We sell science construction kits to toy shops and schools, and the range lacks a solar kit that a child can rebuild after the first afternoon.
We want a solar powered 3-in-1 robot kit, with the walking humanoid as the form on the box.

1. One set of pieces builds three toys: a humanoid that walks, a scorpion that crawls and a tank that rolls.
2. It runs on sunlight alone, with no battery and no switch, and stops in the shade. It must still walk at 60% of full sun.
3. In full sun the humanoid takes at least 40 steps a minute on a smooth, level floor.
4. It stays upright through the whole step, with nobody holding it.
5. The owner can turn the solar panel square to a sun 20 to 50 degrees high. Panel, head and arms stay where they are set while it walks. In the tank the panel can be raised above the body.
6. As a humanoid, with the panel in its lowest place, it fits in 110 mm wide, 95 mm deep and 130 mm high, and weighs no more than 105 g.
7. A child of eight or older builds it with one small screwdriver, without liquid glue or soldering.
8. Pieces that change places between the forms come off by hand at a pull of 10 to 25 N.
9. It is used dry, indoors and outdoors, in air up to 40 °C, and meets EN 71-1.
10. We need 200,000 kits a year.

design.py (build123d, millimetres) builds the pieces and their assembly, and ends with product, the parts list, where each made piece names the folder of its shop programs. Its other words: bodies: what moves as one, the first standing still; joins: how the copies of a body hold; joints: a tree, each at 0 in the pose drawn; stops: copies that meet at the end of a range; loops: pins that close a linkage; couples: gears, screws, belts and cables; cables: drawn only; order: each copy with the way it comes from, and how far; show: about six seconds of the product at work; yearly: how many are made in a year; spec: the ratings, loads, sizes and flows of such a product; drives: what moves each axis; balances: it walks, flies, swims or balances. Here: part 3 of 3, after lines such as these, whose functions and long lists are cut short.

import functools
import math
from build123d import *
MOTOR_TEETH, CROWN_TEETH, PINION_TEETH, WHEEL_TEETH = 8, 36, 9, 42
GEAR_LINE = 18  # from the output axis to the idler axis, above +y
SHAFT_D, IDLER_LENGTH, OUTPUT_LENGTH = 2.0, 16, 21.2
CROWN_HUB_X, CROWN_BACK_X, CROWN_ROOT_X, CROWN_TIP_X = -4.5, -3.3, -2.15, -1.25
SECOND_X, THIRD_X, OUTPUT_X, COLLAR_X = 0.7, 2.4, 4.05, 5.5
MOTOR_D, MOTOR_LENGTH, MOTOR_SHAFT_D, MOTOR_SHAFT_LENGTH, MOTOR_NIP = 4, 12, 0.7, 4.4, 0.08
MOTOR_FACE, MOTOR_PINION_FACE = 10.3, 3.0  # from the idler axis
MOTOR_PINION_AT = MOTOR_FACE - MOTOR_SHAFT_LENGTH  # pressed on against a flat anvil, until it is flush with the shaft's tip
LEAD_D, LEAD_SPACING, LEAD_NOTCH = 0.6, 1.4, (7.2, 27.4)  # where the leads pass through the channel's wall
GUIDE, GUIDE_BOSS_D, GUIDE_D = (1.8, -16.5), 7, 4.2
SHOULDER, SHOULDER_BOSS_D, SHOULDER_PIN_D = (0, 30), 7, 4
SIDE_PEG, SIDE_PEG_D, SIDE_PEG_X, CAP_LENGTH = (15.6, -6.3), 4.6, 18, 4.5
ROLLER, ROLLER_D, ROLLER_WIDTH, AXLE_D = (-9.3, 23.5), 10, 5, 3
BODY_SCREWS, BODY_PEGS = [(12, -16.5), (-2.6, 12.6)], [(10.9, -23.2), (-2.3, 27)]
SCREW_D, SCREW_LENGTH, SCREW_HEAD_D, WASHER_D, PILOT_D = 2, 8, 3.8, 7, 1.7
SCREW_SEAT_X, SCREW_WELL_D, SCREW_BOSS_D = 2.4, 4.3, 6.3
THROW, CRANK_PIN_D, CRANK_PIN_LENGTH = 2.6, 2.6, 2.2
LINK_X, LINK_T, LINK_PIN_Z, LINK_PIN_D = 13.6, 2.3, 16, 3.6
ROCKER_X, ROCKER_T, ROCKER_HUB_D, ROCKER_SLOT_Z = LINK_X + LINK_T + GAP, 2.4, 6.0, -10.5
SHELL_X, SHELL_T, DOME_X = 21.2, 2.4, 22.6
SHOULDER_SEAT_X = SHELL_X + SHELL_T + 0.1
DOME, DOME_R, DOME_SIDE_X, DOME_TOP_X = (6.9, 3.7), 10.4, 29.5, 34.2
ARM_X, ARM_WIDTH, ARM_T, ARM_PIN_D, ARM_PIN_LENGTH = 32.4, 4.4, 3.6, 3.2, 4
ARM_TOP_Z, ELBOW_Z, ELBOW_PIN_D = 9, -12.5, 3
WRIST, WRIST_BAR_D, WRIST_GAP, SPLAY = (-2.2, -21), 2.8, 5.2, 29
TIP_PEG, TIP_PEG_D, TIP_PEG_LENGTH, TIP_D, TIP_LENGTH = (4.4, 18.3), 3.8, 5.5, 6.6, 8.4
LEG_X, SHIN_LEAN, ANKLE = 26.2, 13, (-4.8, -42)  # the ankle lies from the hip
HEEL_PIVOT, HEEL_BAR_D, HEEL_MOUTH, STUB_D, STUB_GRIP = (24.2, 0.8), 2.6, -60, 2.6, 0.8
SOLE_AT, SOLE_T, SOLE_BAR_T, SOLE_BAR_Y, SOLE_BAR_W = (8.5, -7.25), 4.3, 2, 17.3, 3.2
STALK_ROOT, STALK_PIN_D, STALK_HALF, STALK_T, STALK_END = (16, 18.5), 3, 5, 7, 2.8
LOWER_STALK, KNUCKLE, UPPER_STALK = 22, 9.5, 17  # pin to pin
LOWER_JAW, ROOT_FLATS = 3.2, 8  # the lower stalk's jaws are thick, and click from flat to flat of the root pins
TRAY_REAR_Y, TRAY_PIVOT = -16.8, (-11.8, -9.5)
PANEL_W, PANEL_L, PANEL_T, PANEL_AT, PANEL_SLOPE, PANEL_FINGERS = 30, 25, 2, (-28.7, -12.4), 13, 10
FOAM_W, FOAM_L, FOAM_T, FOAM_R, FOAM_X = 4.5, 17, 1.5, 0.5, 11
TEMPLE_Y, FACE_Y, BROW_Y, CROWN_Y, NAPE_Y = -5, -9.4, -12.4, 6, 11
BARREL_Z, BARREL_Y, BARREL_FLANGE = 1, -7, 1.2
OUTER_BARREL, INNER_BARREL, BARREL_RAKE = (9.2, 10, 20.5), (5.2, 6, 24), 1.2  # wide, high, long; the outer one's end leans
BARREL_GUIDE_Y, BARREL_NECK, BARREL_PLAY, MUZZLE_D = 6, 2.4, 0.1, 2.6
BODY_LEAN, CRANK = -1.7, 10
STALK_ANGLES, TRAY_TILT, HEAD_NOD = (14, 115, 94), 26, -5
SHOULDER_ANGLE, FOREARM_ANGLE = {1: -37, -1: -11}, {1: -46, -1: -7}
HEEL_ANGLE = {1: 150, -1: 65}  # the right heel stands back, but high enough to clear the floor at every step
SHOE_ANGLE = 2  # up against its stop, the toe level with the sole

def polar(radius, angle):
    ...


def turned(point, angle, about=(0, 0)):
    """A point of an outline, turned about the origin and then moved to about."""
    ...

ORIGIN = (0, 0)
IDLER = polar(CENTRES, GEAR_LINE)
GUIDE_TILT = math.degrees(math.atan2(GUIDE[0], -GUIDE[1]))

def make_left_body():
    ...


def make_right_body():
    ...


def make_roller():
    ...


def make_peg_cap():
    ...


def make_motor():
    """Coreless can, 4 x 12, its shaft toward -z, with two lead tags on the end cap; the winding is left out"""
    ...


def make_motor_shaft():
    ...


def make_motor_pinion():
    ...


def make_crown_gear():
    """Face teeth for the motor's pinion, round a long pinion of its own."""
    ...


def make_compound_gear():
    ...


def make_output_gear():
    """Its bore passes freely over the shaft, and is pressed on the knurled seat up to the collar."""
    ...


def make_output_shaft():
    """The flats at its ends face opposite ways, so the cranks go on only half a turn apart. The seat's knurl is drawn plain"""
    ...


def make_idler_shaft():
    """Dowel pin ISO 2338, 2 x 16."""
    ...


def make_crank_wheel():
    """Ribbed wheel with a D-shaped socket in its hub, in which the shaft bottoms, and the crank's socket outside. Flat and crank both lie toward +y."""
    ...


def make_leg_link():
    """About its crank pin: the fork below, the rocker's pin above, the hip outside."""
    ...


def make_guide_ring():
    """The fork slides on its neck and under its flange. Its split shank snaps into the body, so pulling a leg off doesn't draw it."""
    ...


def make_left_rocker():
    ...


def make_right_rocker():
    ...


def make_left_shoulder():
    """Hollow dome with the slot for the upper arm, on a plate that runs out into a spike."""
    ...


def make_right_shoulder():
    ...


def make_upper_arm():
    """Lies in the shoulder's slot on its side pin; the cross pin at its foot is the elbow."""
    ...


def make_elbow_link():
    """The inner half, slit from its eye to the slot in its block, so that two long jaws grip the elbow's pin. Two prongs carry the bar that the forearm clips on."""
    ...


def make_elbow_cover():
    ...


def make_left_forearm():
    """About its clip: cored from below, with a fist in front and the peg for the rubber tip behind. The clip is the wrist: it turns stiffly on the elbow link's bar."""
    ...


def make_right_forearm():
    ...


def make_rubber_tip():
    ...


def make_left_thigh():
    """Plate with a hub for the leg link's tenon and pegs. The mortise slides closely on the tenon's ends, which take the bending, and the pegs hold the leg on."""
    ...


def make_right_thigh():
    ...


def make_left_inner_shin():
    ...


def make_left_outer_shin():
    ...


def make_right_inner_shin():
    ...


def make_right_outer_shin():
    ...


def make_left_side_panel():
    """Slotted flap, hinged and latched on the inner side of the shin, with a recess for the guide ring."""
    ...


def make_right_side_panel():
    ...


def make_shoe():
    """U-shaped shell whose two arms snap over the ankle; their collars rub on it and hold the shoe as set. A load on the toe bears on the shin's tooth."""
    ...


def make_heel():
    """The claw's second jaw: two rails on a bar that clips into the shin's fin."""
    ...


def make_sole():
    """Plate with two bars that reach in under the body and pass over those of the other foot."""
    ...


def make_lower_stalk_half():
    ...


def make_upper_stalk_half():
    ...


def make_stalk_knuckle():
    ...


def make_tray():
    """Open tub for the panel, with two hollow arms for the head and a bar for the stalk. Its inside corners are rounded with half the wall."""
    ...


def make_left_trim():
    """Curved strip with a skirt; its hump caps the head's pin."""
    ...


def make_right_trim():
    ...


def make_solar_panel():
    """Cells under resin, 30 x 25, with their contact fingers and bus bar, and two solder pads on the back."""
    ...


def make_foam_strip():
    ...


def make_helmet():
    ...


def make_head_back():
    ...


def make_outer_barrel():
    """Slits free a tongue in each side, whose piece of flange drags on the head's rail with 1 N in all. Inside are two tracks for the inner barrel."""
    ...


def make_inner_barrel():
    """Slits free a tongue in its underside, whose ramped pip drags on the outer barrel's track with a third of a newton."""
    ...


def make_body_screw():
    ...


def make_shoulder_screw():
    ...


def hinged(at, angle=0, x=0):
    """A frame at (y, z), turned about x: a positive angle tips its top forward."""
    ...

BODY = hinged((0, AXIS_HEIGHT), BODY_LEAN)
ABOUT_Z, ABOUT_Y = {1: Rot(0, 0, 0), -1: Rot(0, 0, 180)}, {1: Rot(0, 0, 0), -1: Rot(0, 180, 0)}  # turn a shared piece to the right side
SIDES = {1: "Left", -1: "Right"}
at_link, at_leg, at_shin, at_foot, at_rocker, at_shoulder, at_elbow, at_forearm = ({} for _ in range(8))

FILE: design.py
for side in SIDES:
    crank_pin = polar(side * THROW, CRANK)
    link_angle = math.degrees(math.atan2(GUIDE[0] - crank_pin[0], crank_pin[1] - GUIDE[1]))
    link_pin = turned((0, LINK_PIN_Z), link_angle, crank_pin)
    at_link[side] = BODY * hinged(crank_pin, link_angle)
    at_leg[side] = at_link[side] * Rot(-GUIDE_TILT, 0, 0)
    at_shin[side] = at_leg[side] * hinged(ANKLE, SHIN_LEAN, side * LEG_X)
    at_foot[side] = at_leg[side] * hinged(ANKLE, 0, side * LEG_X)
    at_rocker[side] = BODY * hinged(SHOULDER, math.degrees(math.atan2(link_pin[0] - SHOULDER[0], SHOULDER[1] - link_pin[1])))
    at_shoulder[side] = BODY * hinged(SHOULDER, SHOULDER_ANGLE[side])
    at_elbow[side] = at_shoulder[side] * hinged((DOME[0], ELBOW_Z), FOREARM_ANGLE[side] - SHOULDER_ANGLE[side], side * ARM_X)
    at_forearm[side] = at_elbow[side] * Pos(side * WRIST[0], WRIST[1], 0) * Rot(0, 0, -side * SPLAY)

stalk_pins = [STALK_ROOT]
for length, angle in zip((LOWER_STALK, KNUCKLE, UPPER_STALK), STALK_ANGLES):
    stalk_pins.append(turned((0, length), angle, stalk_pins[-1]))
at_lower, at_knuckle, at_upper = (BODY * hinged(((a[0] + b[0]) / 2, (a[1] + b[1]) / 2), angle) for a, b, angle in zip(stalk_pins, stalk_pins[1:], STALK_ANGLES))
at_tray = BODY * hinged(stalk_pins[-1], TRAY_TILT) * Pos(0, -TRAY_PIVOT[0], -TRAY_PIVOT[1])
at_panel = at_tray * hinged(PANEL_AT, PANEL_SLOPE)
at_head = at_tray * Rot(HEAD_NOD - TRAY_TILT, 0, 0)
at_motor = BODY * hinged(IDLER, GEAR_LINE)

if __name__ == "__main__":
    crank_wheel, leg_link, guide_ring, peg_cap, compound_gear = make_crank_wheel(), make_leg_link(), make_guide_ring(), make_peg_cap(), make_compound_gear()
    upper_arm, elbow_link, elbow_cover, rubber_tip = make_upper_arm(), make_elbow_link(), make_elbow_cover(), make_rubber_tip()
    shoe, heel, sole, foam_strip = make_shoe(), make_heel(), make_sole(), make_foam_strip()
    lower_stalk_half, upper_stalk_half = make_lower_stalk_half(), make_upper_stalk_half()
    body_screw, shoulder_screw = make_body_screw(), make_shoulder_screw()
    assembly = Compound(children=[
        BODY * make_left_body(),  # Left body-1
        BODY * make_right_body(),  # Right body-1
        *[BODY * Pos(-SCREW_SEAT_X, *at) * Rot(0, -90, 0) * body_screw for at in BODY_SCREWS],  # Body screw
        BODY * hinged(ROLLER) * make_roller(),  # Roller-1
        *[BODY * hinged(SIDE_PEG, 0, s * SIDE_PEG_X) * ABOUT_Z[s] * peg_cap for s in SIDES],  # Peg cap
        at_motor * Pos(0, 0, MOTOR_FACE) * make_motor(),  # Motor-1
        at_motor * Pos(0, 0, MOTOR_FACE) * make_motor_shaft(),  # Motor shaft-1
        at_motor * Pos(0, 0, MOTOR_PINION_AT) * make_motor_pinion(),  # Motor pinion-1
        BODY * Pos(-IDLER_LENGTH / 2, *IDLER) * Rot(0, 90, 0) * make_idler_shaft(),  # Idler shaft-1
        BODY * hinged(IDLER, GEAR_LINE + 180 + 180 / PINION_TEETH) * make_crown_gear(),  # Crown gear-1
        BODY * hinged(ORIGIN, GEAR_LINE + 180, SECOND_X) * compound_gear,  # Compound gear-1
        BODY * hinged(IDLER, GEAR_LINE + 180, THIRD_X) * compound_gear,  # Compound gear-2
        BODY * hinged(ORIGIN, GEAR_LINE + 180 / WHEEL_TEETH) * make_output_gear(),  # Output gear-1
        BODY * Rot(CRANK, 0, 0) * Rot(0, 90, 0) * make_output_shaft(),  # Output shaft-1
        *[BODY * Rot(CRANK, 0, 0) * ABOUT_Z[s] * crank_wheel for s in SIDES],  # Crank wheel
        *[at_link[s] * ABOUT_Z[s] * leg_link for s in SIDES],  # Leg link
        *[BODY * hinged(GUIDE) * ABOUT_Z[s] * guide_ring for s in SIDES],  # Guide ring
        at_rocker[1] * make_left_rocker(),  # Left rocker-1
        at_rocker[-1] * make_right_rocker(),  # Right rocker-1
        at_shoulder[1] * make_left_shoulder(),  # Left shoulder-1
        at_shoulder[-1] * make_right_shoulder(),  # Right shoulder-1
        *[BODY * Pos(s * SHOULDER_SEAT_X, *SHOULDER) * Rot(0, s * 90, 0) * shoulder_screw for s in SIDES],  # Shoulder screw
        *[at_shoulder[s] * Pos(s * ARM_X, DOME[0], 0) * ABOUT_Z[s] * upper_arm for s in SIDES],  # Upper arm
        *[at_elbow[s] * ABOUT_Y[s] * elbow_link for s in SIDES],  # Elbow link
        *[at_elbow[s] * ABOUT_Y[s] * elbow_cover for s in SIDES],  # Elbow cover
        at_forearm[1] * make_left_forearm(),  # Left forearm-1
        at_forearm[-1] * make_right_forearm(),  # Right forearm-1
        *[at_forearm[s] * Pos(s * TIP_PEG[0], TIP_PEG[1], 0) * rubber_tip for s in SIDES],  # Rubber tip
        at_leg[1] * make_left_thigh(),  # Left thigh-1
        at_leg[-1] * make_right_thigh(),  # Right thigh-1
        at_shin[1] * make_left_inner_shin(),  # Left inner shin-1
        at_shin[-1] * make_right_inner_shin(),  # Right inner shin-1
        at_shin[1] * make_left_outer_shin(),  # Left outer shin-1
        at_shin[-1] * make_right_outer_shin(),  # Right outer shin-1
        at_shin[1] * make_left_side_panel(),  # Left side panel-1
        at_shin[-1] * make_right_side_panel(),  # Right side panel-1
        *[at_foot[s] * Rot(SHOE_ANGLE, 0, 0) * shoe for s in SIDES],  # Shoe
        *[at_shin[s] * hinged(HEEL_PIVOT, HEEL_ANGLE[s]) * heel for s in SIDES],  # Heel
        *[at_foot[s] * Pos(0, *SOLE_AT) * ABOUT_Z[s] * sole for s in SIDES],  # Sole
        *[at_lower * ABOUT_Y[s] * lower_stalk_half for s in SIDES],  # Lower stalk half
        at_knuckle * make_stalk_knuckle(),  # Stalk knuckle-1
        *[at_upper * ABOUT_Y[s] * upper_stalk_half for s in SIDES],  # Upper stalk half
        at_tray * make_tray(),  # Tray-1
        at_tray * make_left_trim(),  # Left trim-1
        at_tray * make_right_trim(),  # Right trim-1
        *[at_panel * Pos(s * FOAM_X, 0, -FOAM_T) * foam_strip for s in SIDES],  # Foam strip
        at_panel * make_solar_panel(),  # Solar panel-1
        at_head * make_helmet(),  # Helmet-1
        at_head * make_head_back(),  # Head back-1
        at_head * make_outer_barrel(),  # Outer barrel-1
        at_head * make_inner_barrel(),  # Inner barrel-1
    ])


# ---------------------------------------------------------------- product
def spot(frame, *point):
    """A point of a frame, in the product."""
    return [round(v, 3) for v in (frame * Pos(*point)).position]


def heading(frame, *way):
    """A direction of a frame, in the product."""
    return [round(v, 5) for v in (frame * Pos(*way)).position - frame.position]


def made(names, material, finish):
    return {name: {"folder": name.lower().replace(" ", "_"), "material": material, "finish": finish} for name in names}


def limb(side, *names):
    """The copies of these pieces on one side; a name in lower case is a handed piece."""
    return [f"{SIDES[side]} {name}-1" if name.islower() else f"{name}-{1 if side > 0 else 2}" for name in names]


def hinge(name, on, moves, at, **more):
    return {"name": name, "type": "hinge", "on": on, "moves": moves, "at": at, "axis": [1, 0, 0], **more}


def put(copies, way=None, travel=20):
    return {"put": copies if isinstance(copies, list) else [copies], **({"from": way, "travel": travel} if way else {})}


BLUE, WHITE = "#14519e plastic", "white plastic"
RUNNER_A = ["Left body", "Right body", "Peg cap", "Crank wheel", "Left rocker", "Right rocker", "Upper arm", "Left inner shin", "Right inner shin", "Left outer shin", "Right outer shin",
            "Left side panel", "Right side panel", "Stalk knuckle", "Tray", "Helmet", "Outer barrel", "Inner barrel"]
RUNNER_B = ["Roller", "Leg link", "Guide ring", "Left shoulder", "Right shoulder", "Elbow link", "Elbow cover", "Left forearm", "Right forearm", "Left thigh", "Right thigh",
            "Shoe", "Heel", "Sole", "Lower stalk half", "Upper stalk half", "Left trim", "Right trim", "Head back"]
GEARS = ["Motor pinion", "Crown gear", "Compound gear", "Output gear"]
MOTOR = "coreless DC motor 4 x 12, 1.2 V 30 mA"
STAGE, CROWN_STAGE = WHEEL_TEETH / PINION_TEETH, CROWN_TEETH / MOTOR_TEETH
RATIO = CROWN_STAGE * STAGE**3  # 457 to 1
MOTOR_RPM, TORQUE_PER_AMP, IDLE_AMPS, EFFICIENCY = 12000, 0.00067, 0.008, 0.65
MOTOR_AMPS, PANEL_AMPS = 0.030, 0.075
RATED, PEAK = (round((amps - IDLE_AMPS) * TORQUE_PER_AMP * RATIO * EFFICIENCY, 4) for amps in (MOTOR_AMPS, PANEL_AMPS))
LEFT, RIGHT = [1, 0, 0], [-1, 0, 0]

# The stalk unfolds from the root outward
RAISED = {"stalk root": -2 * 360 / ROOT_FLATS}
OPENED = {**RAISED, "lower knuckle": STALK_ANGLES[0] - STALK_ANGLES[1]}
STRAIGHT = {**OPENED, "upper knuckle": STALK_ANGLES[1] - STALK_ANGLES[2]}
TURRET = {**STRAIGHT, "tray tilt": 70}

# Travel of the posed joints from the pose, and the two copies that meet at each end.
# These are the humanoid's, with the arms as posed: a wrist's clip turns on past 120 degrees once its fist is clear of the tray.
# With legs and soles plugged in their other places, elbows and heels go further and the shoes fold right down;
# the turn at the hip that lays the scorpion's claws flat is left out
TRAVEL = {
    "stalk root": [(-123, "Lower stalk half-2", "Right body-1"), (1.5, "Upper stalk half-2", "Right body-1")],
    "lower knuckle": [(-142.5, "Inner barrel-1", "Lower stalk half-2"), (16.5, "Tray-1", "Right body-1")],
    "upper knuckle": [(-12.5, "Inner barrel-1", "Lower stalk half-2"), (117, "Tray-1", "Right body-1")],
    "tray tilt": [(-5.5, "Head back-1", "Upper stalk half-2"), (84, "Tray-1", "Upper stalk half-2")],
    "head": [(-70, "Head back-1", "Upper stalk half-2"), (28, "Helmet-1", "Upper stalk half-2")],
    "outer barrel": [(0, "Outer barrel-1", "Helmet-1"), (BARREL_GUIDE_Y - BARREL_Y - BARREL_FLANGE, "Outer barrel-1", "Head back-1")],
    "inner barrel": [(0, "Inner barrel-1", "Helmet-1"), (OUTER_BARREL[2] - BARREL_NECK - BARREL_FLANGE, "Inner barrel-1", "Outer barrel-1")],
    "left shoulder": [(-6, "Left shoulder-1", "Left rocker-1"), (183.5, "Left shoulder-1", "Left rocker-1")],
    "right shoulder": [(-69.5, "Right shoulder-1", "Right rocker-1"), (119.5, "Right shoulder-1", "Right rocker-1")],
    "left elbow": [(-2.5, "Left forearm-1", "Left shoulder-1"), (94.5, "Left forearm-1", "Left outer shin-1")],
    "right elbow": [(-15.5, "Right forearm-1", "Right shoulder-1"), (52.5, "Right forearm-1", "Right outer shin-1")],
    "left wrist": [(-2.5, "Left forearm-1", "Elbow cover-1"), (31.5, "Left forearm-1", "Left trim-1")],
    "right wrist": [(-2.5, "Right forearm-1", "Elbow cover-2"), (45, "Right forearm-1", "Tray-1")],
    "left shoe": [(0, "Shoe-1", "Left outer shin-1"), (3.5, "Shoe-1", "Sole-1")],
    "right shoe": [(0, "Shoe-2", "Right outer shin-1"), (3.5, "Shoe-2", "Sole-2")],
    "left heel": [(-131, "Heel-1", "Sole-1"), (32, "Heel-1", "Left outer shin-1")],
    "right heel": [(-46, "Heel-2", "Sole-2"), (117, "Heel-2", "Right outer shin-1")],
}

bodies = {
    "body": ["Left body-1", "Right body-1", "Motor-1", "Idler shaft-1"],
    "crank": ["Output shaft-1", "Output gear-1", "Crank wheel-1", "Crank wheel-2"],
    "third gear": ["Compound gear-2"], "second gear": ["Compound gear-1"], "crown gear": ["Crown gear-1"], "rotor": ["Motor shaft-1", "Motor pinion-1"],
    "roller": ["Roller-1"],
    "lower stalk": ["Lower stalk half-1", "Lower stalk half-2"], "knuckle": ["Stalk knuckle-1"], "upper stalk": ["Upper stalk half-1", "Upper stalk half-2"],
    "carrier": ["Tray-1", "Left trim-1", "Right trim-1", "Foam strip-1", "Foam strip-2", "Solar panel-1"],
    "head": ["Helmet-1", "Head back-1"], "outer barrel": ["Outer barrel-1"], "inner barrel": ["Inner barrel-1"],
}
joins = [
    ["Idler shaft-1", "Left body-1", "press"], ["Idler shaft-1", "Right body-1", "press"],
    ["Motor pinion-1", "Motor shaft-1", "press"], ["Output gear-1", "Output shaft-1", "press"],
    ["Lower stalk half-1", "Lower stalk half-2", "press"], ["Upper stalk half-1", "Upper stalk half-2", "press"], ["Helmet-1", "Head back-1", "press"],
    ["Lower stalk half-1", "Stalk knuckle-1", "snap"], ["Lower stalk half-2", "Stalk knuckle-1", "snap"], ["Upper stalk half-1", "Stalk knuckle-1", "snap"], ["Upper stalk half-2", "Stalk knuckle-1", "snap"],
    ["Lower stalk half-1", "Left body-1", "snap"], ["Lower stalk half-2", "Right body-1", "snap"], ["Upper stalk half-1", "Tray-1", "snap"], ["Upper stalk half-2", "Tray-1", "snap"],
]
joints = [
    hinge("walk", "body", "crank", spot(BODY, 0, 0, 0)),
    hinge("third gear", "body", "third gear", spot(BODY, THIRD_X, *IDLER)),
    hinge("second gear", "body", "second gear", spot(BODY, SECOND_X, 0, 0)),
    hinge("crown gear", "body", "crown gear", spot(BODY, CROWN_ROOT_X, *IDLER)),
    {**hinge("motor", "body", "rotor", spot(at_motor, 0, 0, MOTOR_FACE)), "axis": heading(at_motor, 0, 0, 1)},
    hinge("roller", "body", "roller", spot(BODY, 0, *ROLLER)),
    hinge("stalk root", "body", "lower stalk", spot(BODY, 0, *stalk_pins[0]), holds_by=["Lower stalk half-1", "Left body-1"]),
    hinge("lower knuckle", "lower stalk", "knuckle", spot(BODY, 0, *stalk_pins[1]), holds_by=["Lower stalk half-1", "Stalk knuckle-1"], after=RAISED),
    hinge("upper knuckle", "knuckle", "upper stalk", spot(BODY, 0, *stalk_pins[2]), holds_by=["Upper stalk half-1", "Stalk knuckle-1"], after=OPENED),
    hinge("tray tilt", "upper stalk", "carrier", spot(BODY, 0, *stalk_pins[3]), holds_by=["Upper stalk half-1", "Tray-1"], after=STRAIGHT),
    hinge("head", "carrier", "head", spot(at_head, 0, 0, 0), holds_by=["Head back-1", "Tray-1"], after=TURRET),
    {"name": "outer barrel", "type": "slide", "on": "head", "moves": "outer barrel", "at": spot(at_head, 0, BARREL_GUIDE_Y, BARREL_Z), "axis": heading(at_head, 0, 1, 0), "holds_by": ["Outer barrel-1", "Head back-1"], "after": TURRET},
    {"name": "inner barrel", "type": "slide", "on": "outer barrel", "moves": "inner barrel", "at": spot(at_head, 0, NAPE_Y, BARREL_Z), "axis": heading(at_head, 0, 1, 0), "holds_by": ["Inner barrel-1", "Outer barrel-1"], "after": TURRET},
]
loops, limb_groups, limb_steps = [], [], []
for s, hand in SIDES.items():
    n, out, inward = hand.lower(), [s, 0, 0], [-s, 0, 0]
    half, cap, wheel, link, ring, rocker, shell, screw = limb(s, "body", "Peg cap", "Crank wheel", "Leg link", "Guide ring", "rocker", "shoulder", "Shoulder screw")
    arm, elbow, cover, forearm, tip = limb(s, "Upper arm", "Elbow link", "Elbow cover", "forearm", "Rubber tip")
    thigh, inner, outer, flap, toe, jaw, foot = limb(s, "thigh", "inner shin", "outer shin", "side panel", "Shoe", "Heel", "Sole")
    trim, foam = limb(s, "trim", "Foam strip")
    # The side panel swings 180 degrees for the tank; in the humanoid it is latched and the leg link bars its way, so it counts as part of the leg
    bodies |= {f"{n} leg": [link, thigh, inner, outer, flap, foot], f"{n} shoe": [toe], f"{n} heel": [jaw], f"{n} rocker": [rocker], f"{n} upper arm": [shell, arm],
               f"{n} forearm": [elbow, cover], f"{n} hand": [forearm, tip]}
    joins += [[a, b, "press"] for a, b in [(cap, half), (wheel, "Output shaft-1"), (arm, shell), (elbow, cover), (tip, forearm), (thigh, link), (thigh, inner), (inner, outer), (inner, foot), (outer, foot), (trim, "Tray-1")]]
    joins += [[a, b, "snap"] for a, b in [(ring, half), (forearm, elbow), (inner, flap), (inner, toe), (outer, toe), (inner, jaw), (outer, jaw)]]
    joins += [[foam, "Tray-1", "glue"], [foam, "Solar panel-1", "glue"]]  # self-adhesive on both faces
    joints += [
        hinge(f"{n} hip", "crank", f"{n} leg", spot(at_link[s], s * LINK_X, 0, 0)),
        hinge(f"{n} rocker", "body", f"{n} rocker", spot(at_rocker[s], s * ROCKER_X, 0, 0)),
        hinge(f"{n} shoulder", f"{n} rocker", f"{n} upper arm", spot(at_shoulder[s], s * DOME_X, 0, 0), holds_by=[shell, rocker]),
        hinge(f"{n} elbow", f"{n} upper arm", f"{n} forearm", spot(at_elbow[s], 0, 0, 0), holds_by=[elbow, arm]),
        hinge(f"{n} wrist", f"{n} forearm", f"{n} hand", spot(at_forearm[s], 0, 0, 0), axis=heading(at_elbow[s], 0, 0, -s), holds_by=[forearm, elbow]),
        hinge(f"{n} shoe", f"{n} leg", f"{n} shoe", spot(at_foot[s], 0, 0, 0), holds_by=[toe, outer]),
        hinge(f"{n} heel", f"{n} leg", f"{n} heel", spot(at_shin[s], 0, *HEEL_PIVOT), holds_by=[jaw, outer]),
    ]
    loops += [
        {"between": [f"{n} leg", "body"], "type": "slot", "at": spot(BODY, s * LINK_X, *GUIDE), "axis": LEFT, "along": heading(at_link[s], 0, 0, 1)},
        {"between": [f"{n} rocker", f"{n} leg"], "type": "slot", "at": spot(at_link[s], s * ROCKER_X, 0, LINK_PIN_Z), "axis": LEFT, "along": heading(at_rocker[s], 0, 0, 1)},
    ]
    limb_groups += [
        {"group": f"{n} hand", "steps": [put(forearm), put(tip, heading(at_forearm[s], 0, 1, 0), 10)]},
        {"group": f"{n} arm", "steps": [put(elbow), put(arm, out, 10), put(cover, out, 10), put(f"@{n} hand", heading(at_forearm[s], s, 0, 0), 15)]},
        {"group": f"{n} leg", "steps": [put(inner), put(thigh, out, 12), put(outer, out, 15), put(flap, inward, 8)]},
    ]
    limb_steps += [put(copy, out) for copy in (link, ring, cap, rocker, shell, screw, f"@{n} arm", f"@{n} leg")]
    limb_steps += [put(jaw, heading(at_shin[s], 0, *polar(1, HEEL_MOUTH)), 30), put(toe, heading(at_foot[s], 0, *polar(-1, SHOE_ANGLE)), 15)]
for joint in joints:
    if joint["name"] in TRAVEL:
        joint["range"] = [end for end, *_ in TRAVEL[joint["name"]]]


def lead(x):
    """One lead from the panel's solder pad through both stalk sections to the motor's tag, with a loop of slack at each end.
    It lies on the outside of the folds, so raising the stalk only slackens it."""
    beside = (STALK_PIN_D + STALK_T) / 4 - 0.55  # between the pins and the channel's wall
    way = [("carrier", at_panel, (0, -0.4), (0, -1)), ("carrier", at_panel, (2.5, -3), (1, 0)), ("carrier", at_panel, (10, -2), (1, 0.2)),
           ("upper stalk", at_upper, (beside, UPPER_STALK / 2 + 0.4), (0, -1)), ("upper stalk", at_upper, (beside, -UPPER_STALK / 2 - 0.6), (0, -1)),
           ("knuckle", at_knuckle, (beside + 0.3, -KNUCKLE / 2 + 1), (0, -1)),
           ("lower stalk", at_lower, (beside, LOWER_STALK / 2), (0, -1)), ("lower stalk", at_lower, (beside, -LOWER_STALK / 2), (0, -1)),
           ("lower stalk", at_lower, (-1.2, -LOWER_STALK / 2 - 3), (-1, 0)),
           ("body", BODY, (10.9, 20.4), (-0.24, 0.97)), ("body", BODY, (9.7, 25.4), (-0.24, 0.97)), ("body", BODY, LEAD_NOTCH, (-1, 0)),
           ("body", at_motor, (2.2, MOTOR_FACE + MOTOR_LENGTH + 2.8), (-1, 0)), ("body", at_motor, (0, MOTOR_FACE + MOTOR_LENGTH + 0.6), (0, -1))]
    return [[body, spot(frame, x, *point), heading(frame, 0, *direction)] for body, frame, point, direction in way]


product = {
    "name": "Solar powered 3-in-1 robot kit, built as the walking humanoid",
    "yearly": 200000,
    "pieces": {
        **made(RUNNER_A, "ABS", BLUE), **made(RUNNER_B, "ABS", WHITE), **made(GEARS, "acetal (POM)", WHITE),
        **made(["Rubber tip"], "silicone", WHITE), **made(["Foam strip"], "foam", "white foam"), **made(["Output shaft"], "cold-heading steel C10C", "nickel"),
        "Idler shaft": {"bought": f"ISO2338 {SHAFT_D:g}x{IDLER_LENGTH}"},
        "Body screw": {"bought": f"TAPPING {SCREW_D}x{SCREW_LENGTH}"},
        "Shoulder screw": {"bought": f"washer-head tapping screw {SCREW_D} x {SCREW_LENGTH}", "material": "steel", "finish": "nickel", "grams": 0.3,
                           "threads": [{"male": True, "d": SCREW_D, "pitch": -0.9, "from": [0, 0, 0], "to": [0, 0, -SCREW_LENGTH]}]},
        "Motor": {"bought": MOTOR, "material": "steel", "finish": "nickel", "grams": 0.7},
        "Motor shaft": {"bought": MOTOR, "material": "steel", "finish": "steel", "grams": 0.04},
        "Solar panel": {"bought": f"solar panel {PANEL_W} x {PANEL_L}, 1.2 V 75 mA", "material": "glass", "finish": "#1b1e2e plastic", "grams": 2.6},  # cells on a board under resin
    },
    "bodies": bodies,
    "joins": joins,
    "joints": joints,
    "stops": [{"joint": name, "at": end, "between": pair} for name, ends in TRAVEL.items() for end, *pair in ends],
    "loops": loops,
    "couples": [
        {"follows": "third gear", "drive": "walk", "ratio": -STAGE, "between": ["Compound gear-2", "Output gear-1"]},
        {"follows": "second gear", "drive": "third gear", "ratio": -STAGE, "between": ["Compound gear-1", "Compound gear-2"]},
        {"follows": "crown gear", "drive": "second gear", "ratio": -STAGE, "between": ["Crown gear-1", "Compound gear-1"]},
        {"follows": "motor", "drive": "crown gear", "ratio": CROWN_STAGE, "between": ["Motor pinion-1", "Crown gear-1"]},
    ],
    "drives": [{"joint": "walk", "by": ["Motor-1", "Motor shaft-1"], "rated": RATED, "peak": PEAK, "speed": round(MOTOR_RPM * 6 / RATIO)}],
    "balances": True,
    # One rail: the panel, 1.2 V and 75 mA in full sun, feeds the motor (30 mA running) directly through the red (+) and the blue (-) lead.
    # There is no driver, switch, sensor or battery: shade stops the robot, and the panel can't give more than the leads bear.
    "cables": [{"d": LEAD_D, "finish": colour, "through": lead(s * LEAD_SPACING / 2)} for s, colour in ((1, "red plastic"), (-1, "blue plastic"))],
    "order": [
        {"group": "motor", "steps": [put(["Motor-1", "Motor shaft-1"]), put("Motor pinion-1", heading(at_motor, 0, 0, -1), 6)]},
        {"group": "output", "steps": [put("Output shaft-1"), put("Output gear-1", RIGHT, 18)]},
        {"group": "head", "steps": [put("Head back-1"), *(put(copy, heading(at_head, 0, -1, 0), 30) for copy in ("Outer barrel-1", "Inner barrel-1", "Helmet-1"))]},
        {"group": "carrier", "steps": [put("Tray-1"), *(put(copies, heading(at_tray, 0, 0, 1), 25) for copies in (["Foam strip-1", "Foam strip-2"], "Solar panel-1", "@head", ["Left trim-1", "Right trim-1"]))]},
        {"group": "lower stalk", "steps": [put("Lower stalk half-2"), put("Lower stalk half-1", LEFT, 6)]},
        {"group": "upper stalk", "steps": [put("Upper stalk half-2"), put("Upper stalk half-1", LEFT, 6)]},
        *limb_groups,
        # both shafts stand in the left half before a loose gear goes on them; the wheels are pressed on while both ends of the shaft can be backed
        put("Left body-1"),
        *(put(copy, RIGHT, 28) for copy in ("Idler shaft-1", "@output", "Compound gear-2", "Compound gear-1", "@motor", "Crown gear-1", "Roller-1", "Right body-1")),
        put(["Body screw-1", "Body screw-2"], RIGHT),
        put("Crank wheel-1", LEFT),
        put("Crank wheel-2", RIGHT),
        put("@lower stalk", heading(at_lower, 0, 0, 1), 30),
        put("Stalk knuckle-1", heading(at_lower, 0, 0, 1), 15),
        put("@upper stalk", heading(at_upper, 0, 0, 1), 25),
        put("@carrier", heading(at_upper, 0, 0, 1), 45),
        *limb_steps,
        put("Sole-1", heading(at_foot[1], 0, 0, -1), 10),
        {"put": ["Sole-2"], "path": [heading(at_foot[-1], 0, 0, -3.4), [-45, 0, 0]]},  # its bars slide in over and under those of the left foot
    ],
    "show": [
        {"move": {"right heel": 85, "left shoulder": 25, "left elbow": 10, "right wrist": 12}, "seconds": 0.6},
        {"move": {"walk": -720}, "seconds": 4.6, "steady": True},
        {"move": {"stalk root": -45, "lower knuckle": -30, "upper knuckle": 10, "tray tilt": 25, "right shoulder": -55, "right elbow": 30}, "seconds": 1},
        {"move": {"tray tilt": 48, "head": -10, "outer barrel": 11, "inner barrel": 16}, "seconds": 0.7},
    ],
    "spec": {"grams": 92.4, "size": [None, 82, 117], "volts": 1.2, "watts": 0.04, "loads": [{"joint": "walk", "newton_metres": PEAK}]},
}
